Subject: Guide and signage robot for public buildings

Hello,

We equip shopping centres, hospitals and museums. We need a self-driving indoor robot that leads visitors to where they want to go and shows advertising on the way. It has two screens: a 27 inch one in portrait format, and a 10.1 inch touch screen for asking the way. It also hears and answers spoken questions. We expect to sell 2,000 a year.

It drives at 1.2 m/s on dry tile and vinyl, over 10 mm sills and up 5 degree ramps, and turns on the spot in a 700 mm aisle. It may be 1.5 m tall and weigh 50 kg, which two people can lift into a van. Standing adults use the touch screen, so its picture belongs between 0.9 and 1.45 m above the floor. A 20 N press anywhere on that picture mustn't rock the robot. Visitors will also set 10 kg bags on its base.

One charge must last 9 hours with both screens lit, at a mean draw of 60 W. It recharges within 6 hours, by itself, at our existing dock. The dock gives 5 A through two sprung horizontal bars, the negative 128 mm and the positive 152 mm above the floor, which reach 35 mm beyond the dock's face.

It must notice people, feet and downward steps. From full speed it stops within 0.6 m when someone hits the emergency stop or the supply fails. Staff must still be able to roll a dead robot away on a level floor. Our technicians want to reach battery and electronics without taking the large screen down.

Our own works handles sheet metal, welding, machining, coating and final assembly. Regular suppliers do plastic and rubber moulding, thermoforming, castings, forgings, extrusions, pressings, springs, printed parts, circuit boards and cable looms.

Regards,
Product management

---

**1. What the brief asks of the running gear**

I plan for 43 kg, or 422 N.
- A 5 degree ramp pulls back with 422 × sin 5° = 37 N. On 165 mm wheels that is 37 × 0.0825 / 2 = 1.5 N m each, plus rolling drag.
- 1.2 m/s is 139 rpm.
- Nine hours at 60 W is 540 Wh.
- The tall head makes tipping the hardest load case, so battery and motors go low.

**2. Turning in the aisle: drive wheels in the middle, four castors**

Two drive wheels at the rear with castors in front would be simpler. With their axis 150 mm behind the middle of a 530 mm base, the front corners swing 425 mm out and need an 850 mm circle. With the wheels in the middle, a 500 × 530 mm rounded base turns within 590 mm.

The castors stand as far out as they can swivel. From swivel axis to the bumper's outside is 63 mm; the wheel takes 57.5 and the wall 3. They are 95 mm high, so they pass through holes in the bottom plate up to steel bridges, and the plate stays at 70 mm.

**3. Keeping grip over ramps and sills: sprung wheels**

Wheels fixed to the chassis would hang at a ramp's foot by 167 × 194 / 361 × tan 5° = 8 mm. Each wheel therefore rides on a trailing arm with 11 mm of travel up and down.

- The spring gives 118 N. Through the arm that is 118 × 64 / 105 = 72 N at the tyre, and the weight of wheel and motor brings it to about 100 N. The castors keep some 220 N, which steadies the body. With only 76 N on each tyre, a sill would ask for 140 N against 97 N of grip, and a 10 kg bag would stretch the emergency stop to 38 J / 62 N = 0.61 m.
- The pivot is only 46 mm above the floor. Braking then takes 46 / 105 = 0.44 of its own force off the tyre; a pivot at axle height would take 0.79.
- At a friction of 0.5 the tyre passes 100 / (1 − 0.22) × 0.5 × 0.0825 = 5.3 N m forward and 3.4 N m in braking or reverse.

**4. Drive: hub motors**

A gearmotor beside each wheel would take the space of arm, strut and battery. A direct-drive hub motor sits inside the wheel. It gives 3.5 N m rated and 8 N m peak against the ramp's 1.5, at 0.8 N m/A, so 4.4 and 10 A.

Two 6002 bearings carry the hub on a fixed 15 mm C45 axle, bored 8 mm for the motor lead. With the whole robot on one wheel, the axle sees 422 × 36 / 281 = 54 MPa where its flat begins; even tripled for the notch, that is little more than half of the 305 at which normalised C45 bar of this thickness yields. A flat and a bolted clamp take the torque.

**5. Stopping without power, and rolling a dead robot**

A friction brake would hold on slopes, but needs room in the hub and a manual release. I let relays short the motors within 20 ms whenever the stop circuit opens or the supply fails. A rotary switch at the rear opens that short without power, and also cuts the relay coils, so a released robot can't drive. The price is that shorted motors only slow the robot on a ramp and don't hold it still. So each wheel also needs a spring-applied brake of at least 2.5 N m, against 1.9 on the ramp with a 10 kg bag, and both share one hand release that must be held; room for them has to be found.

**6. Chassis and upright**

Two 3 mm steel plates, held apart by four turned posts, form the base. The battery, 25.2 V × 24 Ah = 605 Wh, lies between the wheels from 32 to 110 mm above the floor.

One central column would stand in the opening through which technicians reach the boards. Two 20 × 40 × 2 mm steel tubes at the sides leave it free. Three channel rails join them in front and a 2 mm aluminium electronics plate behind. The robot tips at about 48 N on the head, which puts 48 × 982 / 2 / 2,223 = 11 MPa into each tube, where S235 yields at 235. A separate mast spreads the head's load over all three rails.

**7. Screens, senses and sound**

The large picture spans 365 to 963 mm above the floor. The touch screen leans back 7 degrees, with its picture from 1,063 to 1,279 mm.

The lidar looks through a slot from 112 to 134 mm. A depth camera looks up and ahead from the deck's edge, and one in the head's chin watches the floor to 1.6 m ahead. Six microphones sit in the head's crown. Two loudspeakers sound down into the gap above the deck.

**8. Covers that come off round the upright**

The deck is split into front and rear halves that slide out with the upright in place. A lid under the rubber mat opens the base. The two bumper halves are one moulding, used twice.

**Making, at 2,000 a year**

- Visible shells: injection-moulded ABS, 2.5 or 3 mm thick (1.3 mm for the shoes at the pillars' feet), with draft. Head covers are PC-ABS.
- Plates, brackets, rails and bridges: laser-cut sheet, mostly steel, bent where needed; it needs no tools of its own.
- Clevises: 8,000 a year, so a progressive die, with the pin holes reamed in line.
- Hubs and end covers: die-cast A380; bearing and magnet seats are turned in one chucking.
- Arms: milled 6061. Axles, pins and spacer posts: turned.
- Pillar covers: one aluminium extrusion serves both sides.
- Tyres and mat: moulded rubber.
- Bought: motor kits, bearings, castors, dampers, battery, screens, computer, cameras, lidar, switches and fasteners.

**Cables**

Motor cables are tied near the arms' pivots and keep a slack loop. Supply climbs behind one post and data behind the other. Head cables run down beside the mast. The stop button has its own pigtail with a keyed plug.

**Order of assembly**

1. Castors and lower clevises on the bottom plate; then motors, arms and struts.
2. Spacer posts, battery, boards, lidar and service panel.
3. Bumper, then the top plate with its camera and upright posts.
4. Skirts, deck halves, collars, lid and mat.
5. Rails, display, head with mast, chest panel, electronics plate.
6. Head shell, pillar covers, shoulder cap, rear cover, hatch.

For service, the battery leaves from below, the base boards are reached through the deck lid, and the computer through the hatch.

**Check against the brief**

- Turning in 700 mm: met, 590 mm.
- Height and mass: met, 1.32 m and 43 kg. Grips for the two people who lift it must be added.
- Touch picture between 0.9 and 1.45 m: met, 1.06 to 1.28 m.
- 1.2 m/s: met, as the motors' back-EMF is 1.2 / 0.0825 × 0.8 = 11.6 V of the battery's 25.2.
- 5 degree ramp: met on the slope. At its foot the dropped tyre carries some 70 N, which gives 140 / 1.22 × 0.5 = 57 N in reverse against 37 N at a friction of 0.5; to be tested.
- 10 mm sill: missed from a standstill, to be tested at speed. The front castors ask for about 116 N against 128 N of grip. The robot needs a run-up even so: a 10 kg bag turns the 116 N into some 166, and the tyres' own climb takes a friction of tan 28.5° = 0.54, above the 0.5 I count on. Larger castor wheels and larger or grippier tyres have to be worked out.
- 20 N press: met. With the castors at their worst, the first ones lift at (422 × 0.159 − 200 × 0.154) / 1.279 = 28 N, from an estimated centre of mass.
- 10 kg bag: met on the lid, with 1.4 mm of sag and 98 × 280 / 4 / 318 = 22 MPa, against some 160 for 5052-H32; to be tested on the moulded border round it.
- 9 hours: met at 60 W by a new battery, 605 / 60 = 10 h. Aged below 540 / 605 = 89% of its capacity it falls short, so it must be larger. The 60 W itself is to be tested: the electronics list adds up to 51 W, which leaves 9 for driving, conversion, the robot's own circuit boards and holding the brakes open. At full current two such brakes take some 20 W, so it must drop once they are open.
- Recharge in 6 hours: 24 Ah / 5 A = 4.8 h plus the final taper, with the screens off; to be tested. A larger battery takes longer: 27 Ah, which still hold 540 Wh when aged to 80%, need 5.4 h plus the taper.
- Dock: its bars are met, with contacts 128 and 152 mm high and 24 mm inside the bumper; finding the dock by itself is to be tested.
- Stop within 0.6 m: the tyres brake with 200 / 1.22 × 0.5 = 82 N on a level floor at a friction of 0.5. That takes 31 J / 82 N = 0.38 m plus 0.02 m for the relays, and with a 10 kg bag 38 J / 82 N = 0.46 m plus the relays; to be tested. Missed down a ramp, where the robot creeps on for want of brakes. From 1.2 m/s it would also need 38 J / (82 − 45) N = 1.0 m there with the bag, so the computer slows it to 0.8 m/s before every ramp down that its map shows, for 17 J / (82 − 45) N = 0.46 m; to be tested too.
- Rolling a dead robot: met by the release switch; once there are brakes, their hand release must be held as well, so it belongs within reach of whoever pushes.
- Seeing people, feet and steps, and speech: to be tested ahead. Behind, there is only the dock sensor's range finder, though the robot backs into its dock; it needs a rear sensor for people and steps.
- Access with the large screen in place: met, but the robot must be lifted or laid down to change its battery. It needs a cradle to lie in, so that nobody reaches under it; where the covers can bear its weight has to be worked out.

Weak spots, all still open:
- With its castors against a sill, a steady push of 45 to 50 N at head height can overturn it. Castors further out and a lower head must cure that. All of the 55 mm that the aisle leaves all round would bring 422 × 0.214 / 1.3 = 69 N at the present head height, and contact strip and clearance need their share of it; whether the rest is enough has to be worked out and push-tested.
- On a ramp without power it creeps, so it is parked and released on level floors only.
- The bumper has no contact switch. It needs a contact strip all round that opens the stop circuit. The dock contacts must move out with strip and castors, as the dock's bars reach only 35 mm.
- The motors have no shaft seals of their own, so their bearings must be the sealed kind, 6002-2RS.

Brakes, stance, head height, castor wheels, tyres, battery, rear sensor, bearing seals, grips, contact strip, dock contacts and cradle hold up the release; the model that follows has none of these changes yet.

design.py (build123d, millimetres) builds the pieces and their assembly, and ends with product, the parts list, where each made piece names the folder of its shop programs. Its other words: bodies: what moves as one, the first standing still; joins: how the copies of a body hold; joints: a tree, each at 0 in the pose drawn; stops: copies that meet at the end of a range; loops: pins that close a linkage; rolls: how it runs on the floor; springs: their two ends; order: each copy with the way it comes from, and how far; show: about six seconds of the product at work; along: threaded on before the wire is fixed; yearly: how many are made in a year; spec: the ratings, loads, sizes and flows of such a product; drives: what moves each axis; harnesses: wires and cables with their ends, holds and runs, cut to length. Part 1 of 4:

FILE: design.py
"""Wheeled guide and signage robot: two sprung hub motors, four castors, a 27 inch display and a 10.1 inch head."""
import math
from functools import cache

from build123d import *


WALL, THIN, SEAM, DRAFT = 3, 2.5, 0.3, 1  # large shells, small shells, gap between covers, degrees
CLEAR = {3: 3.4, 4: 4.5, 5: 5.5, 6: 6.6}  # ISO 273 medium
PILOT, BOSS, STANDOFF_HOLE, ACCESS, KEY_HOLE = 2.3, 6, 4.2, 11, 8
CLINCH_HOLE = {3: 4.2, 4: 5.4, 5: 6.4, 6: 8.7}
RIVET_NUT = {4: (6, 9), 5: (7, 10)}  # hole, countersunk head

# Base covers
WIDTH, LENGTH, HEIGHT = 500, 530, 1320
END_R, SIDE_R, CORNER_R = 800, 2000, 150
BUMPER_Z, PLATE_Z, STEP_Z, LEDGE_Z, SLOT_Z, DECK_Z = 28, 70, 88, 112, 134, 205
STEP_IN, LEDGE_IN, DECK_IN, RIM_IN = 12, 13, 15.5, 22  # from the bumper's outline
SLOT_BACK = [(-240, -143), (-40, -180), (40, -180), (240, -143)]  # leaves the lidar 214 degrees
LIDAR_Y, LIDAR_D = -214, 56
FRONT_WELLS, REAR_WELLS = [(-62, -150), (62, -150)], [(-98, 231), (98, 231)]
FLANK_YS, FLANK_IN, FLANK_HOLE, FLANK_PILOT = (14, 72), 11.5, 3.8, 9  # screws beside the wheels, through bumper and bottom plate into the skirts
DECK_WELLS = [(s * x, y) for x, y in ((150, -150), (165, -25), (165, 75), (150, 150)) for s in (-1, 1)]  # under the mat
DECK_LID, DECK_LID_POSTS, LID_SINK = (-106, 106, -168, 216), [(x, y) for x in (-97, 97) for y in (-120, 160)], 9.2  # under the mat
DECK_RIB_X, DECK_RIBS = 110, {-1: (-168, -6), 1: (68, 216)}  # stand on the top plate; the risers pass between them
DECK_SEAM_DRAFT = 0.6  # the deck's halves meet beside the pillars
GUSSET_XS, GUSSET_YS = (-90, -45, 0, 45, 90), (-90, -30)  # inside the bumper
HOOD_SCREWS, HOOD_FOOT = [(-36, -160), (36, -160)], -142
FACET_Y, FACET_Z, FACET_TILT, FACET_W, FACET_L, FACET_FLARE = -233, 190.5, 40, 100, 42, 50
WINDOW_W, WINDOW_H, WINDOW_T, FACET_BLEND = 72, 21, 1, 20
MAT_T, MAT_RIB_PITCH, MAT_RIB_END = 1.5, 14, -135
LABEL_W, LABEL_H, LABEL_T, LABEL_Z = 120, 36, 1.2, 154
COLLAR_X, COLLAR_Y, COLLAR_H, SHOE_WALL = (179, 231.5), (-62, 106), 18, 1.3
COLLAR_PEGS = [(191, 0), (208, 84)]

# Upright covers
PILLAR_IN, PILLAR_OUT, TRIM_Y, FACE_Y, BACK_Y, PILLAR_WALL = 199, 227, -50, -45, 62, 2
SHOE_Z, BEZEL_Z, CHEST_Z, ARCH_Z, TOP_Z = 262, 346, 972, 1008, 1117
SHOULDER_X, SHOULDER_SLOPE = 128, 30
NOTCH_Z, NOTCH_FOOT, NOTCH_MOUTH, NOTCH_R = 1026, 88, 122, 32
BOWL_Y, BOWL_FOOT, BOWL_MOUTH = -90, 97, 129
BROW = [(PILLAR_IN, ARCH_Z), (PILLAR_IN, 1041), (122, 1051), (70, 1023)]  # lower edge of a shoulder trim
TURRET_X, TURRET_Y, TURRET_W, TURRET_L, TURRET_Z = -175, 19, 72, 52, 1119
SKY_W, SKY_L, SKY_PITCH, SKY_SEAT = 50, 30, 30, 1103
TRIM_EDGE, CHEST_BEVEL, TURRET_SEAM = 1.5, 1.5, 0.6
CHEST_GROOVE_Z, BOWL_SEAM_Z = 979.5, 1111
TRIM_PEGS = [(135, 1085), (211, 1030)]
KEY_X, KEY_Y = 168, 18
SCREEN_W, SCREEN_H, SCREEN_Z = 336, 598, 664
GLASS_T, GLASS_RIM, GLASS_ROOM = 3, 1.8, 1
BEZEL_BOSS_X, CHEST_BOSSES = 189, (-170, -70, 70, 170)
CAP_SCREWS, CAP_SEAT_Y = [(-160, 1034), (160, 1034)], 61
STOP_AT, STOP_TRAVEL = (-88, 36), 4  # the stop button faces up behind the head, so that a blow on it doesn't tip the robot
REAR_COVER_WELLS = [(x, z) for x in (-160, 160) for z in (422, 700, 975)]
HATCH_W, HATCH_H, HATCH_Z, HATCH_PITCH = 190, 130, 790, 174
FINGER_AT, FINGER_D, FINGER_DEEP = (0, HATCH_Z - HATCH_H / 2 - 4), 24, 9  # a dish under the hatch's edge
VENTS = [(s * x, z) for x, z in ((110, 480), (115, 915)) for s in (-1, 1)]

# Head
HEAD_W, HEAD_H, HEAD_R, HEAD_TILT, HEAD_Y, HEAD_Z, HEAD_RIM = 193, 287, 41, 7, -72.5, 1178, 8
HEAD_ROWS = [(HEAD_RIM, HEAD_W, -HEAD_H / 2, HEAD_R), (35, 186, -135, 40), (62, 170, -116, 37), (88, 138, -78, 31), (106, 100, -25, 24), (116, 64, 30, 17)]  # depth, width, lower end, corner
TOUCH_W, TOUCH_H, TOUCH_UP, TOUCH_GLASS_T = 136, 218, -7, 1.5
EYES = [(0, 121, 8), (52, 121, 4)]  # camera and light sensor: x, up, opening
HEAD_BOSSES, HEAD_SEAT = [(x, v) for x in (-80, 80) for v in (-50, 85)], 20
HEAD_WELLS, HEAD_TAB_Y = [(-13, 1280), (13, 1280)], 48
CHIN_BOSSES, PILOT_UPS, PILOT_XS, PILOT_H = [(-52, -129), (52, -129)], (-85, 15, 98), (-40, 40), 3  # screws and ribs that hold the shell to the bezel
TOUCH_CASE = (TOUCH_W + 8, TOUCH_H + 11, 5)
FLOOR_EYE_AT, FLOOR_EYE_TILT, FLOOR_EYE_W, FLOOR_EYE_BOSSES = (0, -138.4, -22), 30, 36, [(-26, -129), (26, -129)]  # in the chin; sees the floor from the bumper to 1.6 m ahead
NECK_W, NECK_FOOT, NECK_BAR, MIC_Y, MIC_RING, MIC_PORT = 56, 1040, 34, 8, 27, 2

# Chassis
PLATE_T, SHEET_T, TOP_PLATE_Z, TOP_PLATE_FRONT, TAPPED = 3, 2, 187, -172, 14
PLATE_IN, BAY_X = 6, 227  # the bottom plate's edge backs the skirts, and runs on as a strip outside each wheel's bay
BAY_IN = 170  # the bay clears the screw heads on the hub as widely as the tyre
ROOF_WINDOWS = [(-85, 85, -110, 110), (-88, 88, 135, 212)]  # over the boards
FLOOR_Z, ROOF_Z = PLATE_Z + PLATE_T, TOP_PLATE_Z + PLATE_T
SPACERS, SPACER_D = [(x, y) for x in (-205, 205) for y in (-108, 108)], 16
CASTOR_D, CASTOR_H, CASTOR_TRAIL, CASTOR_PITCH = 75, 95, 20, 48
CASTOR_REACH, CASTOR_BEARINGS, CASTOR_ROOM = 87, {-1: 65, 1: 50}, 86  # from the centre of the base's corner, as far out as they can swivel; degrees at the front and the rear
BRIDGE_W, BRIDGE_SPAN, BRIDGE_L, BRIDGE_PITCH = 68, 84, 136, 116
BATTERY_W, BATTERY_L, BATTERY_H, BATTERY_Z, PAD_T, PAD_GAP = 140, 220, 78, 32, 3, 2
BATTERY_ROOM, BATTERY_PLUG_Y, TRAY_END = 0.5, 85, 135
TRAY_SCREWS, LID_SCREWS = ([(s * x, y) for s in (-1, 1) for y in (-126, 126)] for x in (55, 28))
LID_Z = BATTERY_Z + BATTERY_H + PAD_GAP + SHEET_T
LIDAR_Z, LIDAR_PITCH, LIDAR_FEET = 88, 44, [(-48, LIDAR_Y), (48, LIDAR_Y)]
DEPTH_SEAT, DEPTH_PITCH, DEPTH_FEET = 26, 45, [(-20, -160), (20, -160)]
PANEL_Y, PANEL_W, OPENING_TOP, PANEL_FEET = 236, 160, 186, [(-70, 224), (70, 224)]
CONTACT_W, CONTACT_H, CONTACT_T, CONTACT_PITCH, CONTACT_ZS = 64, 14, 5, 44, (128, 152)
TERMINALS, SLEEVE_D, SLEEVE_L = [(0, z) for z in CONTACT_ZS], 8, 5  # each charging wire is clamped on a brass sleeve, clear of the plastic
SWITCH_AT, SWITCH_W, SWITCH_H, SOCKET_AT, SOCKET_D = (-58, 134), 16, 30, (58, 128), 11
RELEASE_AT, RELEASE_D, RELEASE_L, RELEASE_TURN = (-52, 168), 28, 46, 60  # the switch that frees the wheels for pushing
RELEASE_BUSH, RELEASE_BUSH_H, RELEASE_FLAT = 16, 4, 7.2
DOCK_EYE_AT, DOCK_EYE_W, DOCK_EYE_H = (53, 153), 22, 14
ROOF_TIES, CEILING_TIES = [(s * x, 50) for s in (-1, 1) for x in (110, 160)], [(-62, 124), (92, -140), (-14, 122)]  # on and under the top plate
FLOOR_TIES = [(-90, -68), (90, -68), (-108, 140), (84, 100), (84, 25)]
BOARD_T, BOARD_R, BOARD_LIFT, BOARD_EDGE = 1.6, 3, 10, 5
BOARDS = {"Power board": ((176, 76), [(0, 176, PLATE_Z)]),  # size; middle and underside of the sheet that carries each copy
          "Motor driver": ((66, 116), [(-35, 48, LID_Z - SHEET_T), (35, 48, LID_Z - SHEET_T)]),
          "Controller board": ((120, 70), [(0, -60, LID_Z - SHEET_T)])}
MIC_BOARD_D, MIC_SCREWS, GASKET_T = 68, [(-16, 0), (16, 0)], 6  # the shell squeezes the gasket to 4

# Suspension
TRACK, TYRE_D, TYRE_W = 400, 165, 45
AXLE_Z, ARM_X, ARM_W, ARM_DROOP, ARM_BUMP = TYRE_D / 2, 154, 22, 6, 6  # the wheel drops and rises 11; the foot of a 5 degree ramp takes 8
PIVOT, LUG, STRUT_TOP = (-105, 46), (-44, 68), (-65, 163)  # y, z; the pivot hangs under the bottom plate, so that braking takes little load off the tyre
PIN_D, BUSH_D, CLEVIS_GAP, CLEVIS_L, CLEVIS_H, CLEVIS_R, CLEVIS_PITCH = 10, 12, 24.7, 52, 24, 12, 36
CLEVIS_ROOT, CLEVIS_TIP = 9, (12, CLEVIS_H + 10)  # the cheeks taper, clear of the front castors
PIVOT_HOLE = 5.3  # ISO 273 fine: the two screws of an arm's clevis set the wheel's toe
DAMPER_EYE_W, CLIP_ROOM = 24, 0.9  # arm and damper enter the narrowest clevis, and the clip goes on behind the widest
BUFFER_D, BUFFER_H, LUG_BOLT = 18, 12, 30
CLAMP_PITCH, CLAMP_W, CLAMP_L, CLAMP_T, CLAMP_GAP = 30, 20, 46, 8, 0.5
SPRING_D, SPRING_WIRE, SPRING_COILS, SPRING_FREE, SPRING_SEAT = 25, 3, 8, 69.5, 20  # 100 N on each tyre leaves 220 N on the castors; it falls to 59 N as the wheel drops, so that a heeling body is righted

# Hub motor, along its axle from the middle of the tyre outward
AXLE_D, AXLE_FLAT, AXLE_BORE, AXLE_END, BORE_END, AXLE_COLLAR = 15, 6.5, 8, -61, -8, 20
STATOR_SEAT, STATOR_STOP, KEY_FLOOR = 18, -4, 6.5
SEAT_PLAY, END_PLAY, FLAT_L = 0.03, 0.3, CLAMP_W + 0.3  # seats f7, for retaining compound
BEARING_D, BEARING_W, INNER_BEARING, OUTER_BEARING = 32, 9, -27, 9  # 6002
BEARING_SEAT = BEARING_D - 0.02  # N7
RIM_D, RIM_END, MAGNET_D, STATOR_D, STACK, SLOTS, POLES = 126, -20, 114, 101, 24, 27, 30
COVER_T, COVER_CIRCLE, COVER_SCREWS = 4, 120, 6
LEAD_SLOT, KEYWAY = (-11, 11, 6), (2.5, 10, 4)  # middle, length, width
LEAD_D, LEAD_BEND, BORE_MOUTH = 4.9, 12, 10
HALL_ANGLES, HALL_SIZE = (140, 180, 220), (1.5, 4, 3)  # three slots apart, which is 240 electrical degrees

# Upright frame
POST_X, POST_Y, POST_W, POST_L, POST_TOP, FOOT_T = 211, -3, 20, 40, 1020, 6
POST_FRONT, POST_BACK = POST_Y - POST_L / 2, POST_Y + POST_L / 2
RAIL_Y, CARRIER_Y = POST_FRONT - SHEET_T, POST_BACK + SHEET_T
FOOT_SCREWS = [(x, y) for x in (-8, 8) for y in (-34, 34)]
RAIL_ZS, RAIL_H, RAIL_DEEP, RAIL_PITCH, DISPLAY_PITCH = (400, 900, 990), 40, 14, 16, 300
MAST_W, MAST_L, MAST_FOOT, MAST_TOP, MAST_STANDOFF, HEAD_TIE = 30, 20, 380, 1300.4, 7.1, 30
BAR_L, BAR_H, BAR_T, BAR_XS = 70, 20, RAIL_DEEP - SHEET_T, (-26, 26)  # the mast's cross bars
BAR_POCKET, BAR_HOLE, BAR_WASHER = (10, 9), 7, (15, 5.3, 1)  # the rails' standoffs and their screws may stand 1 off in any direction
MAST_FRONT = RAIL_Y + RAIL_DEEP
MAST_Y, MAST_BACK = MAST_FRONT + MAST_L / 2, MAST_FRONT + MAST_L
PILLAR_SCREWS, CARRIER_SCREW_ZS = (-310, 0, 310), (440, 740, 1005)
FAN_AT, FAN_PITCH, FAN_T = VENTS[2], 50, 15
SPEAKER_XS, SPEAKER_Z, SPEAKER_W, SPEAKER_T, SPEAKER_H = (-88, 88), 355, 84, 30, 88  # closed boxes that sound down into the gap under the display
SPEAKER_EARS, SPEAKER_MOUTH = [(x, z) for x in (-47, 47) for z in (58, 80)], (74, 20)
MODULES = {"Computer": ((146, 102), (0, HATCH_Z)), "Display driver": ((110, 60), (0, 610)), "Amplifier": ((60, 44), (0, 520)), "USB hub": ((70, 36), (40, 915))}  # size; x, z
CARRIER_WINDOWS = [(-170, -75, 570, 680), (95, 170, 545, 680), (-60, 60, 655, 725), (-55, 55, 755, 825), (105, 170, 850, 950)]
CARRIER_TIES = [(s * 186, z) for s in (-1, 1) for z in (470, 560, 700)] + [(-186, 840), (-186, 950), (78, 620), (-62, 950), (186, 950), (-12, 930), (186, 840)]
AERIALS, AERIAL_SOCKETS = [(-160, 1055), (160, 1055)], [(-56, 38), (52, 38)]

SIDES = (-1, 1)
UP, DOWN = (Align.CENTER, Align.CENTER, Align.MIN), (Align.CENTER, Align.CENTER, Align.MAX)
FACET = Plane(Location((0, FACET_Y, FACET_Z), (FACET_TILT, 0, 0)))
HEAD = Plane(Location((0, HEAD_Y, HEAD_Z), (90 - HEAD_TILT, 0, 0)))
CROWN = Plane(Location((0, MIC_Y, MAST_TOP), (-DRAFT, 0, 0)))  # parallel to the top of the head


def tan(degrees):
    return math.tan(math.radians(degrees))


def polar(radius, degrees, centre=(0, 0)):
    return centre[0] + radius * math.cos(math.radians(degrees)), centre[1] + radius * math.sin(math.radians(degrees))


def corners(across, along, centre=(0, 0)):
    return [(centre[0] + i * across / 2, centre[1] + j * along / 2) for i in SIDES for j in SIDES]


def board_holes(size, centre=(0, 0)):
    return corners(size[0] - 2 * BOARD_EDGE, size[1] - 2 * BOARD_EDGE, centre)


def level(z):
    return Plane.XY.offset(z)


def upright(y):
    """Sketch plane with x and z as its axes; its normal points to the front."""
    return Plane.XZ.offset(-y)


def outline(points):
    """A polygon through (x, y) or (x, y, corner radius)."""
    with BuildSketch() as shape:
        flat = [p[:2] for p in points]
        turn = sum(a[0] * b[1] - b[0] * a[1] for a, b in zip(flat, flat[1:] + flat[:1]))
        Polygon(*(flat if turn > 0 else flat[::-1]), align=None)
        for p in points:
            if len(p) > 2 and p[2]:
                fillet(shape.vertices().sort_by_distance((p[0], p[1], 0))[0], p[2])
    return shape.sketch


def oblong(x0, x1, y0, y1, radius=0, inset=0):
    return outline([(x, y, radius and radius - inset) for x, y in ((x0 + inset, y0 + inset), (x1 - inset, y0 + inset), (x1 - inset, y1 - inset), (x0 + inset, y1 - inset))])


def disc(diameter):
    with BuildSketch() as shape:
        Circle(diameter / 2)
    return shape.sketch


def both_sides(half):
    return half + [(-p[0], *p[1:]) for p in half[::-1]]


def prism(plane, sketch, amount, mode=Mode.ADD, both=False):
    extrude(plane * sketch, amount=amount, dir=plane.z_dir, both=both, mode=mode)


def lofted(sections, mode=Mode.ADD, ruled=True):
    loft([(plane * sketch).face() for plane, sketch in sections], ruled=ruled, mode=mode)


def holes(plane, points, diameter, depth):
    """Holes that reach depth to both sides of the plane."""
    with Locations(plane), Locations(*points):
        Cylinder(diameter / 2, 2 * depth, mode=Mode.SUBTRACT)


def sunk_holes(plane, points, diameter, head, depth):
    """Holes with a 90 degree countersink under the plane."""
    holes(plane, points, diameter, depth)
    with Locations(plane), Locations(*points):
        Cone(diameter / 2, head / 2, (head - diameter) / 2, align=DOWN, mode=Mode.SUBTRACT)


def cones(plane, points, diameter, height, mode=Mode.ADD, draft=DRAFT):
    """Drafted posts that stand on the plane with their small end."""
    with Locations(plane), Locations(*points):
        Cone(diameter / 2, diameter / 2 + abs(height) * tan(draft), abs(height), rotation=(0 if height > 0 else 180, 0, 0), align=UP, mode=mode)


def wells(plane, points, diameter, height, screw):
    """Cups that reach from a cover's outside down to the plane, each with a screw hole in its floor."""
    cones(plane, points, diameter, height - math.copysign(1, height))
    cones(plane.offset(math.copysign(THIN, height)), points, diameter - 4, height, Mode.SUBTRACT)
    holes(plane, points, CLEAR[screw], WALL)


def bosses(plane, points, height):
    """Cored bosses for 2.9 thread-forming screws, with their mouths on the plane."""
    cones(plane, points, BOSS, height + math.copysign(0.5, height))
    cones(plane.offset(height), points, PILOT - 2 * abs(height) * tan(DRAFT / 2), -height, Mode.SUBTRACT, DRAFT / 2)


def turned(profile, mode=Mode.ADD):
    revolve(Plane.XZ * outline(profile), Axis.Z, mode=mode)


def folded(line, t):
    """Section of a sheet that is bent, with an inner radius of one thickness, along this middle line."""
    line = [Vector(p) for p in line]
    ways = [(b - a).normalized() for a, b in zip(line, line[1:])]
    sides = {1: [], -1: []}
    for p, a, b in zip(line, ways[:1] + ways, ways + ways[-1:]):
        mitre, turn = Vector(-a.Y - b.Y, a.X + b.X) / (1 + a.dot(b)), a.cross(b).Z
        for s in SIDES:
            q = p + mitre * s * t / 2
            sides[s].append((q.X, q.Y, 0 if abs(turn) < 1e-9 else t if turn * s > 0 else 2 * t))
    return outline(sides[-1] + sides[1][::-1])


# ---------------------------------------------------------------- base covers

def corner_centre():
    """Centre of the corner arc that touches the end arc and the side arc."""
    end, side = Vector(0, LENGTH / 2 - END_R), Vector(WIDTH / 2 - SIDE_R, 0)
    a, b, span, way = END_R - CORNER_R, SIDE_R - CORNER_R, (side - end).length, (side - end).normalized()
    along = (a * a - b * b + span * span) / (2 * span)
    return end + way * along + Vector(way.Y, -way.X) * math.sqrt(a * a - along * along), end, side


CORNER = tuple(corner_centre()[0])[:2]
BUMPER_SCREWS = [(s * x, -y) for s in SIDES for x, y in (polar(CORNER_R - 15, 8, CORNER), (68, 247))]
CASTORS = [(s * x, end * y) for end, angle in CASTOR_BEARINGS.items() for x, y in [polar(CASTOR_REACH, angle, CORNER)] for s in SIDES]


def flank_x(y, inset):
    return WIDTH / 2 - SIDE_R + math.sqrt((SIDE_R - inset) ** 2 - y * y)


def flank_screws(*ends):
    return [(s * flank_x(y, FLANK_IN), end * y) for end in ends for s in SIDES for y in FLANK_YS]


def plan(inset):
    """The base from above: eight tangent arcs."""
    centre, end, side = corner_centre()
    r = CORNER_R - inset
    a, b = centre + (centre - side).normalized() * r, centre + (centre - end).normalized() * r
    with BuildSketch() as shape:
        with BuildLine():
            for s in SIDES:
                RadiusArc((s * a.X, -s * a.Y), a * s, inset - SIDE_R)
                RadiusArc(a * s, b * s, -r)
                RadiusArc(b * s, (-s * b.X, s * b.Y), inset - END_R)
                RadiusArc((-s * b.X, s * b.Y), (-s * a.X, s * a.Y), -r)
        make_face()
    return shape.sketch


def tub(rows):
    """A body of the base's outline through rows of height, inset and edge radius."""
    with BuildPart() as body:
        lofted([(level(z), plan(inset)) for z, inset, _ in rows])
        for z, _, radius in rows:
            if radius:
                fillet(body.edges().filter_by_position(Axis.Z, z - 0.01, z + 0.01), radius)
    return body.part


def seam(end, z, draft=DRAFT):
    """Where the front (-1) or the rear (1) half of a cover ends."""
    return Plane((0, end * SEAM / 2, z), z_dir=(0, end, -tan(draft)))


def bumper_body(w=0):
    return tub([(BUMPER_Z - bool(w), w, 0), (PLATE_Z - w, 1 + w, 1.5)])


@cache
def skirt_body(w=0):
    return tub([(PLATE_Z + SEAM - bool(w), 1.4 + w, 0), (FLOOR_Z + 1 - w / 3, 1.5 + w, 6 - w), (STEP_Z - w / 3, STEP_IN + w, 4 + w), (LEDGE_Z - w, LEDGE_IN + w, 4 - w / 2)])


@cache
def deck_body(w=0):
    return tub([(LEDGE_Z + SEAM - bool(w), LEDGE_IN + w, 0), (DECK_Z - w, DECK_IN + w, 4 - w)])


def make_bumper():
    rows = ((BUMPER_Z, 0.5), (PLATE_Z, 1))  # height, half thickness
    with BuildPart() as gussets:
        for x in GUSSET_XS:
            lofted([(level(z), oblong(x - t, x + t, -LENGTH, -LENGTH / 4)) for z, t in rows])
        for y in GUSSET_YS:
            lofted([(level(z), oblong(-WIDTH, WIDTH, y - t, y + t)) for z, t in rows])
        add(bumper_body(WALL - 0.5), mode=Mode.INTERSECT)
        add(tub([(BUMPER_Z - 2, 0, 0), (PLATE_Z, RIM_IN - 1, 0)]), mode=Mode.SUBTRACT)
    with BuildPart() as part:
        add(bumper_body())
        add(bumper_body(WALL), mode=Mode.SUBTRACT)
        prism(level(PLATE_Z), plan(RIM_IN), -2 * WALL, Mode.SUBTRACT)
        split(bisect_by=seam(-1, BUMPER_Z), keep=Keep.TOP)
        holes(level(PLATE_Z), [(x, -abs(y)) for x, y in CASTORS], CASTOR_ROOM + 8, WALL + 0.1)
        add(gussets.part)
        holes(level(PLATE_Z), BUMPER_SCREWS, CLEAR[4], 2 * WALL)
        holes(level(PLATE_Z), flank_screws(-1), FLANK_HOLE, 2 * WALL)
    return part.part


def skirt_feet(end):
    """Ribs and bosses that stand on the bottom plate's strips outside the wheels."""
    with BuildPart() as feet:
        for x, y in flank_screws(end):
            inner, outer = (math.copysign(reach, x) for reach in (flank_x(y, RIM_IN - 0.5), WIDTH / 2))
            lofted([(level(z), oblong(*sorted((inner, outer)), y - 0.9, y + 0.9, 0, inset)) for z, inset in ((FLOOR_Z, 0.36), (LEDGE_Z - THIN, 0))])
        cones(level(FLOOR_Z), flank_screws(end), BOSS, STEP_Z + WALL - FLOOR_Z)
        add(skirt_body(WALL - 1), mode=Mode.INTERSECT)
    return feet.part


def skirt_half(end, opening, screws):
    add(skirt_body())
    add(skirt_body(WALL), mode=Mode.SUBTRACT)
    prism(level(LEDGE_Z), plan(RIM_IN) & opening, -2 * WALL, Mode.SUBTRACT)
    split(bisect_by=seam(end, PLATE_Z), keep=Keep.TOP)
    wells(level(FLOOR_Z), screws, 15, LEDGE_Z - FLOOR_Z, 4)
    add(skirt_feet(end))
    with Locations(level(FLOOR_Z)), Locations(*flank_screws(end)):
        Cylinder(PILOT / 2, FLANK_PILOT, align=UP, mode=Mode.SUBTRACT)


def make_front_skirt():
    with BuildPart() as part:
        skirt_half(-1, oblong(-WIDTH, WIDTH, -128, 10), FRONT_WELLS)
        holes(level(LEDGE_Z), [(0, LIDAR_Y)], LIDAR_D + 2, 2 * WALL)
        cones(level(LEDGE_Z - 10), HOOD_SCREWS, BOSS, 8)
        holes(level(LEDGE_Z), HOOD_SCREWS, PILOT, 11)
    return part.part


def make_rear_skirt():
    with BuildPart() as part:
        skirt_half(1, outline(both_sides([(WIDTH, -10), (WIDTH, 198), (88, 198, 6), (88, LENGTH)])), REAR_WELLS)
    return part.part


def slot_plan(back):
    return outline([(x, y + back, 30 * (abs(x) < 100)) for x, y in SLOT_BACK] + [(240, -LENGTH), (-240, -LENGTH)])


def slot_room(w=0):
    with BuildPart() as room:
        lofted([(level(LEDGE_Z - 1), slot_plan(w + 0.5)), (level(SLOT_Z + w), slot_plan(w))])
    return room.part


def make_lidar_hood():
    """Roof and back wall of the lidar's slot."""
    with BuildPart() as part:
        add(slot_room(THIN))
        prism(level(LEDGE_Z), oblong(-48, 48, -185, HOOD_FOOT, 6), THIN)
        add(slot_room(), mode=Mode.SUBTRACT)
        add(tub([(LEDGE_Z, LEDGE_IN + WALL + 1.2, 0), (SLOT_Z + WALL, LEDGE_IN + WALL + 1.8, 0)]), mode=Mode.INTERSECT)
        holes(level(LEDGE_Z), HOOD_SCREWS, CLEAR[3], WALL)
    return part.part


def scoop(w=0):
    """The hollow in the deck's front edge, from which the depth camera looks up and ahead."""
    half, rise = FACET_W / 2 + w * tan(45 - FACET_FLARE / 2), 30
    with BuildPart() as body:
        prism(Plane(FACET.offset(-w).origin, FACET.x_dir, -FACET.y_dir), outline(both_sides([(half + rise * tan(FACET_FLARE), rise), (half, 0, FACET_BLEND + w)])), FACET_L / 2 + 20, both=True)
    return body.part


def service_opening():
    return outline(both_sides([(PANEL_W / 2, LEDGE_Z), (PANEL_W / 2 - 2, OPENING_TOP, 8)]))


def deck_wells(end):
    return [p for p in DECK_WELLS if p[1] * end > 0]


def deck_half(end):
    """The halves slide together round the posts and the collars' pegs, and come off with the upright in place."""
    prism(level(DECK_Z), oblong(*DECK_LID, 8, -0.5), -2 * WALL, Mode.SUBTRACT)
    for s in SIDES:
        prism(level(DECK_Z), Pos(s * (POST_X + 1), 0) * oblong(-12, 12, POST_FRONT - 2, BACK_Y - 4, 2), -2 * WALL, Mode.SUBTRACT)
        for x, y in COLLAR_PEGS:
            prism(level(DECK_Z), Pos(s * x, 0) * oblong(-BOSS / 2, BOSS / 2, -BOSS / 2, y + 1, 0.5, -0.1), -2 * WALL, Mode.SUBTRACT)
        lofted([(level(z), oblong(s * DECK_RIB_X - 0.9, s * DECK_RIB_X + 0.9, *DECK_RIBS[end], 0, inset)) for z, inset in ((ROOF_Z, 0.2), (DECK_Z - THIN, 0))])
    split(bisect_by=seam(end, LEDGE_Z, DECK_SEAM_DRAFT), keep=Keep.TOP)
    wells(level(ROOF_Z), deck_wells(end), 15, DECK_Z - ROOF_Z, 4)


def make_deck_cover():
    with BuildPart() as room:
        add(deck_body(WALL))
        add(scoop(THIN + WALL), mode=Mode.SUBTRACT)
    with BuildPart() as part:
        add(deck_body())
        add([room.part, scoop(THIN), slot_room()], mode=Mode.SUBTRACT)
        lofted([(level(z), oblong(-42, 42, -241, -217, 4, inset)) for z, inset in ((170, 0.7), (DECK_Z, 0))], Mode.SUBTRACT)  # the camera's view
        deck_half(-1)
    return part.part


def make_rear_deck_cover():
    with BuildPart() as part:
        add(deck_body())
        add(deck_body(WALL), mode=Mode.SUBTRACT)
        prism(upright(LENGTH / 2), service_opening(), 40, Mode.SUBTRACT)
        deck_half(1)
    return part.part


def make_deck_lid():  # gives access to the base's boards, plugs and depth camera
    with BuildPart() as part:
        prism(Plane.XY, oblong(*DECK_LID, 8), PLATE_T)
        sunk_holes(level(PLATE_T), DECK_LID_POSTS, CLEAR[4], LID_SINK, PLATE_T)
    return part.part


def make_sensor_bezel():
    with BuildPart() as part:
        add(scoop(THIN))
        add(scoop(), mode=Mode.SUBTRACT)
        add(deck_body(-0.8), mode=Mode.INTERSECT)
        with BuildSketch(FACET):
            SlotOverall(WINDOW_W + 0.4, WINDOW_H + 0.4)
        extrude(amount=-WINDOW_T, mode=Mode.SUBTRACT)
        with BuildSketch(FACET):
            SlotOverall(WINDOW_W - 4, WINDOW_H - 4)
        extrude(amount=-WALL, mode=Mode.SUBTRACT)
    return part.part


def make_sensor_window():
    with BuildPart() as part:
        with BuildSketch():
            SlotOverall(WINDOW_W, WINDOW_H)
        extrude(amount=WINDOW_T)
    return part.part


def make_deck_mat():
    def field(inset):
        with BuildSketch() as shape:
            add(plan(RIM_IN - 1 + inset))
            for s in SIDES:
                add(Pos(s * (COLLAR_X[0] + 50), 0) * oblong(-50, 50, *COLLAR_Y, 16, -0.5 - inset), mode=Mode.SUBTRACT)
            add(outline(both_sides([(110 + inset, -280), (57 + inset, -209 + inset, 10)])), mode=Mode.SUBTRACT)
        return shape.sketch
    with BuildPart() as part:
        prism(Plane.XY, field(0), MAT_T)
        with BuildSketch(level(MAT_T)) as ribs:
            with Locations((0, -190)), GridLocations(MAT_RIB_PITCH * math.sqrt(2), 0, 27, 1):
                Rectangle(200, 3, rotation=45)
            add(field(5) & oblong(-WIDTH, WIDTH, -LENGTH, MAT_RIB_END), mode=Mode.INTERSECT)
        extrude([rib for rib in ribs.sketch.faces() if rib.area > 40], amount=0.5, dir=(0, 0, 1))
    return part.part


LABEL_IN = LEDGE_IN + (DECK_IN - LEDGE_IN) * (LABEL_Z - LEDGE_Z - SEAM) / (DECK_Z - LEDGE_Z - SEAM)
LABEL_LEAN = math.degrees(math.atan((DECK_IN - LEDGE_IN) / (DECK_Z - LEDGE_Z - SEAM)))


def make_name_plate():
    """A blank plate that follows the curve of the deck's front."""
    r = END_R - LABEL_IN
    with BuildPart() as part:
        with BuildSketch(Plane.XZ), Locations((0, -r)):
            Circle(r + LABEL_T)
            Circle(r, mode=Mode.SUBTRACT)
        extrude(amount=LABEL_H, both=True)
        prism(Plane.XY, oblong(-LABEL_W / 2, LABEL_W / 2, -LABEL_H / 2, LABEL_H / 2, 6), 5, Mode.INTERSECT, both=True)
    return part.part


def pillar_plan(inset=0):
    return outline([(PILLAR_IN + inset, TRIM_Y + inset, 4 - inset), (PILLAR_OUT - inset, TRIM_Y + inset, 5 - inset), (PILLAR_OUT - inset, BACK_Y - inset, 10 - inset), (PILLAR_IN + inset, BACK_Y - inset, max(1 - inset, 0.5))])


def collar_body(w=0):
    with BuildPart() as body:
        lofted([(level(DECK_Z - bool(w)), oblong(*COLLAR_X, *COLLAR_Y, 16, w)),
                (level(DECK_Z + COLLAR_H - w), oblong(COLLAR_X[0] + 6, COLLAR_X[1] - 0.6, COLLAR_Y[0] + 5, COLLAR_Y[1] - 6, 12, w))])
        fillet(body.edges().group_by(Axis.Z)[-1], 3 - w)
    return body.part


@cache
def make_right_collar():
    with BuildPart() as part:
        add(collar_body())
        add(collar_body(THIN), mode=Mode.SUBTRACT)
        prism(level(DECK_Z + COLLAR_H), pillar_plan(0.1), -THIN - 0.1, Mode.SUBTRACT)
        for at in COLLAR_PEGS:
            lofted([(level(z), Pos(*at) * oblong(-BOSS / 2, BOSS / 2, -1, 1, 0.5, inset)) for z, inset in ((DECK_Z - WALL, 0.2), (DECK_Z + COLLAR_H - THIN + 0.5, 0))])
    return part.part


def mirrored(piece):
    with BuildPart() as part:
        mirror(piece, Plane.YZ)
    return part.part


def make_left_collar():
    return mirrored(make_right_collar())


def shoe_body(w=0):
    with BuildPart() as body:
        lofted([(level(DECK_Z), pillar_plan(w)), (level(SHOE_Z), pillar_plan(w + 0.55))])
    return body.part


@cache
def make_right_shoe():
    with BuildPart() as part:
        add(shoe_body())
        add(shoe_body(SHOE_WALL), mode=Mode.SUBTRACT)
    return part.part


def make_left_shoe():
    return mirrored(make_right_shoe())


# ---------------------------------------------------------------- upright covers

PILLAR_H, PILLAR_MID, GROOVE_Y = ARCH_Z - SEAM - SHOE_Z, (PILLAR_IN + PILLAR_OUT) / 2, POST_FRONT - 12 - PILLAR_WALL
CATCH_Y, BARB, PRY_ANGLE = FACE_Y + 4.5, 0.5, 20  # the trim's catch


def make_pillar_cover():
    """An extruded C, open toward the display; the trim snaps into the groove that hides its screws."""
    a, b, w = PILLAR_IN, PILLAR_OUT, PILLAR_WALL
    with BuildPart() as part:
        with BuildSketch():
            add(outline([(a, FACE_Y), (b, FACE_Y, 1), (b, BACK_Y, 10), (a, BACK_Y, 1)]))
            add(outline([(a + w, GROOVE_Y + w, 1), (b - w, GROOVE_Y + w, 1), (b - w, BACK_Y - w, 10 - w), (a + w, BACK_Y - w, 1)]), mode=Mode.SUBTRACT)
            add(oblong(a - 1, a + w + 1, GROOVE_Y + w, BACK_Y - 8), mode=Mode.SUBTRACT)
            add(oblong(a + w, b - w, CATCH_Y, GROOVE_Y, 0.5), mode=Mode.SUBTRACT)
            add(oblong(a + w + 1.5, b - w - 1.5, FACE_Y - 1, GROOVE_Y - 1), mode=Mode.SUBTRACT)
        extrude(amount=PILLAR_H / 2, both=True)
        holes(upright(GROOVE_Y), [(POST_X, z) for z in PILLAR_SCREWS], CLEAR[4], WALL)
    return part.part


def trim_section():
    """Two springy legs, whose barbs slope both ways."""
    half, leg, back = (PILLAR_OUT - PILLAR_IN) / 2 - 1, (PILLAR_OUT - PILLAR_IN) / 2 - PILLAR_WALL - 1.6, TRIM_Y + 1.6
    return Pos(PILLAR_MID, 0) * outline(both_sides([(half, TRIM_Y, 3), (half, FACE_Y), (half - 1.4, FACE_Y), (half - 1.4, back, 0.55), (leg, back, 0.55), (leg, CATCH_Y - 0.1), (leg + BARB, CATCH_Y - 0.1 + BARB),
                                                    (leg - 0.3, CATCH_Y + 3), (leg - 1, CATCH_Y + 3), (leg - 1, back, 0.5)]))


def make_pillar_trim():
    """Its ends are undercut: a blade goes in from the side and peels it off."""
    with BuildPart() as part:
        prism(Plane.XY, trim_section(), PILLAR_H / 2 + 1, both=True)
        for s in SIDES:
            split(bisect_by=Plane((0, TRIM_Y, s * PILLAR_H / 2), z_dir=(0, tan(PRY_ANGLE), s)), keep=Keep.BOTTOM)
    return part.part


def make_pillar_liner():
    with BuildPart() as part:
        prism(Plane.XY, oblong(GROOVE_Y + PILLAR_WALL + SEAM, BACK_Y - 8 - SEAM, 0, BEZEL_Z + 16 - SHOE_Z, 1), PILLAR_WALL)
    return part.part


def bezel_plan(inset=0):
    return oblong(-PILLAR_IN + SEAM, PILLAR_IN - SEAM, BEZEL_Z, CHEST_Z - SEAM, 4, inset)


def make_display_bezel():
    seat = FACE_Y + GLASS_T
    with BuildPart() as part:
        lofted([(upright(FACE_Y), bezel_plan(0.1)), (upright(seat + THIN), bezel_plan())])
        prism(upright(FACE_Y), bezel_plan(GLASS_RIM), -GLASS_T, Mode.SUBTRACT)
        prism(upright(seat), oblong(-SCREEN_W / 2, SCREEN_W / 2, SCREEN_Z - SCREEN_H / 2, SCREEN_Z + SCREEN_H / 2, 0.5, -0.5), -THIN, Mode.SUBTRACT)
        lofted([(upright(y), oblong(4 - PILLAR_IN, PILLAR_IN - 4, BEZEL_Z + 0.2, BEZEL_Z + 2.7, 0, inset)) for y, inset in ((seat + THIN, 0), (RAIL_Y, 0.3))])  # sill
        bosses(upright(RAIL_Y), [(s * BEZEL_BOSS_X, z) for s in SIDES for z in RAIL_ZS[:2]], RAIL_Y - seat - THIN)
    return part.part


def shoulder_z(x):
    return TOP_Z - (abs(x) - SHOULDER_X) * tan(SHOULDER_SLOPE)


def arch(inset, foot=ARCH_Z):
    """The shoulders from the front."""
    side, top = PILLAR_OUT - 1, tan(SHOULDER_SLOPE / 2)
    return outline(both_sides([(PILLAR_OUT - inset, foot), (side - inset, shoulder_z(side) - inset * tan(45 - SHOULDER_SLOPE / 2), 26 - inset), (SHOULDER_X - inset * top, TOP_Z - inset, 20 - inset)]))


def fascia():
    """The dark front of the shoulders, with the notch for the head."""
    side = PILLAR_OUT - 2.5
    return [(side, ARCH_Z), (side, shoulder_z(side) - 2.5, 24), (NOTCH_MOUTH, shoulder_z(NOTCH_MOUTH) - 2.5, 7), (NOTCH_FOOT, NOTCH_Z, NOTCH_R)]


def make_chest_panel():
    with BuildPart() as part:
        prism(upright(FACE_Y), outline(both_sides([(PILLAR_IN - SEAM, CHEST_Z), (PILLAR_IN - SEAM, ARCH_Z)] + fascia())), -WALL)
        chamfer(part.edges().group_by(Axis.Z)[0].sort_by(Axis.Y)[0], CHEST_BEVEL)  # a narrow band lies between two grooves over the display
        prism(Plane.YZ, Pos(FACE_Y, CHEST_GROOVE_Z) * outline([(0, -1.2), (0.8, -0.6), (0.8, 0.6), (0, 1.2)]), PILLAR_IN, Mode.SUBTRACT, both=True)
        bosses(upright(RAIL_Y), [(x, RAIL_ZS[2]) for x in CHEST_BOSSES], RAIL_Y - FACE_Y - WALL)
        holes(upright(FACE_Y), both_sides(TRIM_PEGS), 3.2, WALL + 1)
    return part.part


def trim_pad(points):
    with BuildPart() as pad:
        prism(upright(FACE_Y), outline(points), WALL)
        fillet(pad.edges().group_by(Axis.Y)[0].filter_by_position(Axis.Z, ARCH_Z + 1, HEIGHT + 1), TRIM_EDGE)
    return pad.part


@cache
def make_right_shoulder_trim():
    with BuildPart() as part:
        add(trim_pad(both_sides(fascia())))
        add(trim_pad([BROW[0], (*BROW[1], 12), (*BROW[2], 40), BROW[3], (BROW[3][0], HEIGHT), (WIDTH, HEIGHT), (WIDTH, ARCH_Z)]), mode=Mode.INTERSECT)
        cones(upright(FACE_Y + WALL), TRIM_PEGS, 2.9, WALL)
    return part.part


def make_left_shoulder_trim():
    return mirrored(make_right_shoulder_trim())


def bowl(w=0):
    """The hollow between the shoulders in which the head sits, with a fine seam under its rim."""
    flare = (BOWL_MOUTH - BOWL_FOOT) / (TOP_Z - NOTCH_Z)
    with BuildPart() as body:
        turned([(0, NOTCH_Z - w), (BOWL_FOOT + 0.7 * w, NOTCH_Z - w, NOTCH_R + w), (BOWL_MOUTH + 0.7 * w + flare * (w + 10), TOP_Z + 10), (0, TOP_Z + 10)])
        if not w:
            cones(level(BOWL_SEAM_Z), [(0, 0)], 2 * (BOWL_FOOT + flare * (BOWL_SEAM_Z - NOTCH_Z) + TURRET_SEAM), WALL)
    return Location((0, BOWL_Y, 0), (0, 0, -90)) * body.part


def turret_plan(inset):
    return Pos(TURRET_X, TURRET_Y) * oblong(-TURRET_W / 2, TURRET_W / 2, -TURRET_L / 2, TURRET_L / 2, 10, inset)


def turret_seam():
    """The fine groove round the turret's foot."""
    with BuildPart() as groove:
        prism(level(ARCH_Z), turret_plan(-2), TOP_Z - ARCH_Z)
        prism(upright(FACE_Y), arch(TURRET_SEAM), FACE_Y - BACK_Y, Mode.SUBTRACT)
    return groove.part


@cache
def cap_body(w=0):
    foot, front = ARCH_Z - bool(w), FACE_Y + WALL - bool(w)
    with BuildPart() as turret:
        lofted([(level(z), turret_plan(w - grow)) for z, grow in ((1050, 1.5), (TURRET_Z - w, 0))])
        fillet(turret.edges().group_by(Axis.Z)[-1], 4 - w)
    with BuildPart() as body:
        prism(upright(front), arch(w, foot), front - BACK_Y - 5)
        split(bisect_by=Plane((0, BACK_Y - w, ARCH_Z), z_dir=(0, 1, tan(DRAFT))), keep=Keep.BOTTOM)
        fillet(body.faces().sort_by(Axis.Y)[-1].edges().filter_by_position(Axis.Z, foot + 1, HEIGHT), 10 - w)
        if not w:
            add(turret_seam(), mode=Mode.SUBTRACT)
        add(turret.part)
        add(bowl(w), mode=Mode.SUBTRACT)
    return body.part


def cap_side_holes(reach=0):
    """Spot-faced holes in the cap's back for its screws."""
    with BuildPart() as pins, Locations(upright(CAP_SEAT_Y)), Locations(*CAP_SCREWS):
        Cylinder(CLEAR[4] / 2, WALL, align=UP)
        Cylinder(5, 2 + reach, align=DOWN)
    return pins.part


def make_shoulder_cap():
    with BuildPart() as part:
        add(cap_body())
        add([cap_body(THIN), cap_side_holes()], mode=Mode.SUBTRACT)
        lofted([(level(z), oblong(-NECK_W / 2 - 2, NECK_W / 2 + 2, BOWL_Y, MAST_BACK + 2, 5, inset)) for z, inset in ((NOTCH_Z - 5, 0), (NOTCH_Z + 35, -0.8))], Mode.SUBTRACT)  # neck and cables
        prism(level(TURRET_Z), Pos(TURRET_X, TURRET_Y) * oblong(-SKY_W / 2, SKY_W / 2, -SKY_L / 2, SKY_L / 2, 5, -0.2), -WINDOW_T, Mode.SUBTRACT)
        holes(level(TURRET_Z), [(TURRET_X, TURRET_Y)], 16, WALL + 1)
        holes(level(TOP_Z), [STOP_AT], 16.2, WALL)
        bosses(level(SKY_SEAT), [(TURRET_X + s * SKY_PITCH / 2, TURRET_Y) for s in SIDES], TURRET_Z - THIN - SKY_SEAT)
        cones(level(shoulder_z(KEY_X) - 12), [(KEY_X, KEY_Y)], 20, 24, Mode.SUBTRACT)
    return part.part


def make_turret_window():
    with BuildPart() as part:
        with BuildSketch():
            RectangleRounded(SKY_W, SKY_L, 5)
        extrude(amount=WINDOW_T)
    return part.part


def hatch_plan(inset=0):
    return oblong(-HATCH_W / 2, HATCH_W / 2, -HATCH_H / 2, HATCH_H / 2, 20, inset)


def rear_body(w=0):
    front, reach = RAIL_Y + SEAM - bool(w), BACK_Y - RAIL_Y
    with BuildPart() as body:
        prism(Plane.YZ, outline([(front, BEZEL_Z + w), (BACK_Y - w, BEZEL_Z + w + reach * tan(DRAFT), 12 - w), (BACK_Y - w, ARCH_Z - SEAM + w), (front, ARCH_Z - SEAM + w)]), PILLAR_IN + w, both=True)
    return body.part


def sound_slots(reach=0):
    """The loudspeakers' grilles in the rear cover's underside."""
    with BuildPart() as blades:
        with BuildSketch(level(SPEAKER_Z - 3)), Locations(*[(x, CARRIER_Y + SPEAKER_T / 2) for x in SPEAKER_XS]), GridLocations(7.6, 0, 10, 1):
            SlotOverall(SPEAKER_MOUTH[1] - 1, 4, rotation=90)
        extrude(amount=BEZEL_Z - SPEAKER_Z + 3 - reach, taper=-DRAFT)
    return blades.part


def make_rear_cover():
    half, hatch = PILLAR_IN - SEAM, Pos(0, HATCH_Z)
    with BuildPart() as part:
        add(rear_body())
        add(rear_body(WALL), mode=Mode.SUBTRACT)
        prism(Plane.XY, outline(both_sides([(half, RAIL_Y), (half - 0.9, BACK_Y + 1)])), HEIGHT, Mode.INTERSECT)
        prism(upright(BACK_Y - WALL), hatch * hatch_plan(-WALL), SHEET_T)
        prism(upright(BACK_Y), hatch * hatch_plan(-SEAM), SHEET_T, Mode.SUBTRACT)
        prism(upright(BACK_Y), hatch * hatch_plan(16), 2 * WALL, Mode.SUBTRACT)
        screws = [(s * HATCH_PITCH / 2, HATCH_Z) for s in SIDES]
        cones(upright(BACK_Y - 11), screws, BOSS, -7)
        holes(upright(BACK_Y), screws, PILOT, 12)
        wells(upright(CARRIER_Y), REAR_COVER_WELLS, 16, CARRIER_Y - BACK_Y, 4)
        with BuildSketch(upright(BACK_Y)), Locations(*VENTS), GridLocations(0, 8, 1, 8):
            SlotOverall(70, 4)
        extrude(amount=WALL, mode=Mode.SUBTRACT)
        cones(upright(BACK_Y - FINGER_DEEP - THIN), [FINGER_AT], FINGER_D + 2 * THIN, -FINGER_DEEP)
        cones(upright(BACK_Y - FINGER_DEEP), [FINGER_AT], FINGER_D, -FINGER_DEEP - 1, Mode.SUBTRACT)
        add(sound_slots(), mode=Mode.SUBTRACT)
    return part.part


def make_hatch():
    with BuildPart() as part:
        prism(Plane.XY, hatch_plan(), SHEET_T)
        holes(Plane.XY, [(s * HATCH_PITCH / 2, 0) for s in SIDES], CLEAR[3], WALL)
    return part.part


# ---------------------------------------------------------------- head covers

def head_plan(inset=0):
    return oblong(-HEAD_W / 2, HEAD_W / 2, -HEAD_H / 2, HEAD_H / 2, HEAD_R, inset)


@cache
def head_body(w=0):
    """The back of the head: level on top, a half oval from above, and swept up from the chin."""
    shifts = [-bool(w)] + [-0.6 * w] * (len(HEAD_ROWS) - 2) + [-w]
    with BuildPart() as body:
        lofted([(HEAD.offset(-depth - shift), oblong(-width / 2, width / 2, low, HEAD_H / 2 + (depth + shift - HEAD_RIM) * tan(HEAD_TILT - DRAFT), radius, w))
                for (depth, width, low, radius), shift in zip(HEAD_ROWS, shifts)], ruled=False)
    return body.part


MICS = [polar(MIC_RING, 60 * k + 30) for k in range(6)]


def chin_wells(w=0):
    """Wells for the shell's lower screws; they flare to clear both the mould's pull and the driver."""
    deep = 45
    with BuildPart() as body:
        for x, up in CHIN_BOSSES:
            lofted([(HEAD.offset(w - HEAD_SEAT - THIN - d), Pos(x, up + d * tan(HEAD_TILT / 2)) * disc(7 + 1.6 * w + 2 * d * tan(HEAD_TILT / 2 + DRAFT))) for d in (0, deep)])
    return body.part


def head_shell_moulding():
    with BuildPart() as room:
        add(head_body(THIN))
        cones(upright(HEAD_TAB_Y), HEAD_WELLS, 12, -20, Mode.SUBTRACT)
        add(chin_wells(THIN), mode=Mode.SUBTRACT)
    with BuildPart() as part:
        add(head_body())
        add(room.part, mode=Mode.SUBTRACT)
        cones(upright(HEAD_TAB_Y + THIN), HEAD_WELLS, 8, -20, Mode.SUBTRACT)
        holes(upright(HEAD_TAB_Y), HEAD_WELLS, CLEAR[3], WALL)
        add(chin_wells(), mode=Mode.SUBTRACT)
        for x, y, z in (HEAD.from_local_coords((*p, -HEAD_SEAT - THIN / 2)) for p in CHIN_BOSSES):
            holes(upright(y), [(x, z)], CLEAR[3], THIN)
        lofted([(upright(y), oblong(-NECK_W / 2 - grow, NECK_W / 2 + grow, NOTCH_Z - 10, TOP_Z)) for y, grow in ((-100, 2.7), (MAST_BACK + 2, 0.7))], Mode.SUBTRACT)  # neck and cables
    return part.part


def make_head_shell():
    with BuildPart() as part:
        add(head_shell_moulding())
        holes(level(HEIGHT), [(x, MIC_Y + y) for x, y in MICS], MIC_PORT, 8)
    return part.part


def chin_window(reach=1):
    """The floor camera's view."""
    with BuildPart() as body:
        prism(upright(THIN - HEAD_H / 2), oblong(-FLOOR_EYE_W / 2, FLOOR_EYE_W / 2, FLOOR_EYE_AT[2] - 6, FLOOR_EYE_AT[2] + 12, 2), THIN + reach)
    return body.part


def pilot_rib():
    """Stands inside the bezel's rim, which lies at x = 0, and leads the shell into place."""
    with BuildPart() as rib:
        lofted([(level(z), oblong(-8, -1, -0.75, 0.75, 0, inset)) for z, inset in ((-TOUCH_GLASS_T - 1, 0), (-HEAD_RIM, 0.1))])
        lofted([(level(z), oblong(-8, -THIN - gap, -0.75, 0.75, 0, inset)) for z, gap, inset in ((-HEAD_RIM, 0.15, 0.1), (-HEAD_RIM - PILOT_H, 0.9, 0.15))])
    return rib.part

def make_head_bezel():
    """Built on the face of its glass, which looks along +z."""
    seat = TOUCH_GLASS_T + THIN
    with BuildPart() as part:
        lofted([(level(-HEAD_RIM), head_plan()), (level(0), head_plan(0.3))])
        fillet(part.edges().group_by(Axis.Z)[-1], 1.2)
        lofted([(level(-HEAD_RIM), head_plan(THIN)), (level(-seat), head_plan(THIN + 0.2))], Mode.SUBTRACT)
        prism(level(0), head_plan(GLASS_RIM), -TOUCH_GLASS_T, Mode.SUBTRACT)
        with Locations((0, TOUCH_UP)):
            Box(TOUCH_CASE[0] + 1, TOUCH_CASE[1] + 1, seat, align=DOWN, mode=Mode.SUBTRACT)
        for x, up, opening in EYES:
            holes(level(0), [(x, up)], opening, seat + 1)
        bosses(level(-HEAD_SEAT), HEAD_BOSSES + CHIN_BOSSES + FLOOR_EYE_BOSSES, HEAD_SEAT - seat)
        rib = pilot_rib()
        with Locations(*[Location((s * HEAD_W / 2, up), 90 - 90 * s) for s in SIDES for up in PILOT_UPS], *[Location((x, HEAD_H / 2), 90) for x in PILOT_XS]):
            add(rib)
        lofted([(level(z), oblong(-NECK_W / 2, NECK_W / 2, -HEAD_H / 2, THIN - HEAD_H / 2, 0, inset)) for z, inset in ((-HEAD_RIM, 0.1), (-42, 0.5))])  # chin, closes the neck's opening
        add(chin_window(), mode=Mode.SUBTRACT)
    return part.part


# ---------------------------------------------------------------- chassis

STRUT_X = ARM_X - ARM_W / 2 - LUG_BOLT / 2
CLEVIS_HOLES = [(0, s * CLEVIS_PITCH / 2) for s in SIDES]
BRIDGES = [Location((*at, 0), (0, 0, s * end * (CASTOR_BEARINGS[end] - 90))) for at, (end, s) in zip(CASTORS, [(end, s) for end in SIDES for s in SIDES])]
CASTOR_HOLES, BRIDGE_FEET = corners(CASTOR_PITCH, CASTOR_PITCH), both_sides([(BRIDGE_PITCH / 2, 0)])
BRIDGE_HOLES = [tuple((bridge * Pos(*p)).position)[:2] for bridge in BRIDGES for p in BRIDGE_FEET]
PIVOT_HOLES = [(s * ARM_X, PIVOT[0] + y) for s in SIDES for _, y in CLEVIS_HOLES]
STRUT_HOLES = [(s * STRUT_X, STRUT_TOP[0] + y) for s in SIDES for _, y in CLEVIS_HOLES]
FOOT_HOLES = [(s * POST_X + x, POST_Y + y) for s in SIDES for x, y in FOOT_SCREWS]
BUMPER_HOLES = BUMPER_SCREWS + [(-x, -y) for x, y in BUMPER_SCREWS]


def carried_holes(*boards):
    return [p for name in boards for at in BOARDS[name][1] for p in board_holes(BOARDS[name][0], at)]


def tie_bridges(points, turn=0, plane=Plane.XY):
    """Two slots for a cable tie at each point; the cable runs along y, or along x if turned."""
    with BuildSketch() as slots, Locations(*[Location(p, turn) for p in points]), GridLocations(8, 0, 2, 1):
        SlotOverall(9, 3.5, rotation=90)
    prism(plane, slots.sketch, PLATE_T, Mode.SUBTRACT)


def make_bottom_plate():
    bay = [(BAY_X, -90, 5), (BAY_IN, -90, 3), (BAY_IN, -78, 6), (102, -78, 8), (102, 32, 8), (BAY_IN, 32, 6), (BAY_IN, 90, 3), (BAY_X, 90, 5)]  # wheel, arm and strut go in from below
    with BuildPart() as part:
        with BuildSketch():
            add(plan(PLATE_IN))
            add([outline(bay), outline([(-p[0], *p[1:]) for p in bay])], mode=Mode.SUBTRACT)
            RectangleRounded(BATTERY_W + 2 * BATTERY_ROOM, BATTERY_L + 12, 1.5, mode=Mode.SUBTRACT)
            add(oblong(-104, 0, BATTERY_PLUG_Y - 18, BATTERY_PLUG_Y + 18, 8), mode=Mode.SUBTRACT)  # the battery is unplugged and taken out from below
            add(Pos(0, LIDAR_Y) * oblong(-37, 37, -LIDAR_D / 2 - 1, LIDAR_D / 2 + 22, 2), mode=Mode.SUBTRACT)  # and so is the lidar
        extrude(amount=PLATE_T)
        for points, d in ((CASTORS, CASTOR_ROOM), (SPACERS + BRIDGE_HOLES, CLEAR[6]), (PIVOT_HOLES, PIVOT_HOLE), (carried_holes("Power board"), STANDOFF_HOLE),
                          (TRAY_SCREWS + LID_SCREWS, CLINCH_HOLE[5]), (BUMPER_HOLES + FRONT_WELLS + REAR_WELLS + LIDAR_FEET + PANEL_FEET, CLINCH_HOLE[4]), (flank_screws(*SIDES), FLANK_HOLE)):
            holes(Plane.XY, points, d, PLATE_T)
        tie_bridges(FLOOR_TIES)
    return part.part


def make_top_plate():
    with BuildPart() as part:
        with BuildSketch():
            add(plan(RIM_IN - 1))
            add(oblong(-WIDTH, WIDTH, TOP_PLATE_FRONT, PANEL_Y - WALL - 0.5), mode=Mode.INTERSECT)
            add([oblong(*window, 8) for window in ROOF_WINDOWS], mode=Mode.SUBTRACT)
            add([Pos(*p) * oblong(-KEY_HOLE / 2, KEY_HOLE / 2, -KEY_HOLE / 2, 20, 3) for p in REAR_WELLS], mode=Mode.SUBTRACT)  # a key reaches the skirts' and the service panel's screws
        extrude(amount=PLATE_T)
        for points, d in ((FRONT_WELLS + PANEL_FEET, KEY_HOLE), (SPACERS + FOOT_HOLES, CLEAR[6]), (STRUT_HOLES, CLEAR[5]), (DEPTH_FEET, CLEAR[4]), (DECK_WELLS + DECK_LID_POSTS, CLINCH_HOLE[4])):
            holes(Plane.XY, points, d, PLATE_T)
        tie_bridges(ROOF_TIES, 90)
        tie_bridges(CEILING_TIES)
    return part.part


def make_spacer_post():
    half, r = (TOP_PLATE_Z - FLOOR_Z) / 2, SPACER_D / 2
    end = [(0, half - TAPPED - 5.5), (2.5, half - TAPPED - 4), (2.5, half - TAPPED), (3, half - TAPPED), (3, half), (r - 0.5, half), (r, half - 0.5)]
    with BuildPart() as part:
        turned(end + [(x, -z) for x, z in end[::-1]])
    return part.part


def hat(half, crown, foot, end, t=SHEET_T):
    return folded(both_sides([(end, foot), (half, foot), (half, crown)]), t)


def make_castor_bridge():
    """Carries a castor over its hole in the bottom plate."""
    with BuildPart() as part:
        prism(Plane.XZ, hat(BRIDGE_SPAN / 2, CASTOR_H + PLATE_T / 2, FLOOR_Z + PLATE_T / 2, BRIDGE_L / 2, PLATE_T), BRIDGE_W / 2, both=True)
        holes(level(CASTOR_H), CASTOR_HOLES, CLINCH_HOLE[6], 5)
        holes(level(FLOOR_Z), BRIDGE_FEET, CLINCH_HOLE[6], 5)
    return part.part


def battery_strap(crown, foot, screws, nuts):
    """Tray and lid each have their own screws, and clear the other's nuts."""
    prism(Plane.YZ, hat((BATTERY_L + SHEET_T) / 2 + BATTERY_ROOM, crown - SHEET_T / 2, foot, TRAY_END), BATTERY_W / 2, both=True)
    holes(level(foot), screws, CLEAR[5], SHEET_T)
    holes(level(foot), nuts, ACCESS, SHEET_T)


def make_battery_tray():
    with BuildPart() as part:
        battery_strap(BATTERY_Z, PLATE_Z - SHEET_T / 2, TRAY_SCREWS, LID_SCREWS)
    return part.part


def make_battery_lid():
    with BuildPart() as part:
        battery_strap(LID_Z, FLOOR_Z + SHEET_T / 2, LID_SCREWS, TRAY_SCREWS)
        holes(level(LID_Z), carried_holes("Motor driver", "Controller board"), STANDOFF_HOLE, 5)
    return part.part


def make_battery_pad():
    with BuildPart() as part:
        with BuildSketch():
            RectangleRounded(BATTERY_W - 10, BATTERY_L - 10, 5)
        extrude(amount=PAD_T)
    return part.part


def make_lidar_bracket():
    with BuildPart() as part:
        prism(upright(LIDAR_Y), hat(LIDAR_D / 2 + 6, LIDAR_Z - SHEET_T / 2, PLATE_Z - SHEET_T / 2, LIDAR_FEET[1][0] + 8), LIDAR_D / 2 - 1.5, both=True)
        holes(level(PLATE_Z), LIDAR_FEET, CLEAR[4], 5)
        holes(level(LIDAR_Z), corners(LIDAR_PITCH, LIDAR_PITCH, (0, LIDAR_Y)), CLEAR[3], 5)
    return part.part


def on(plane, up, out):
    """y and z of a point of a tilted plane."""
    return tuple(plane.from_local_coords((0, up, out)))[1:]
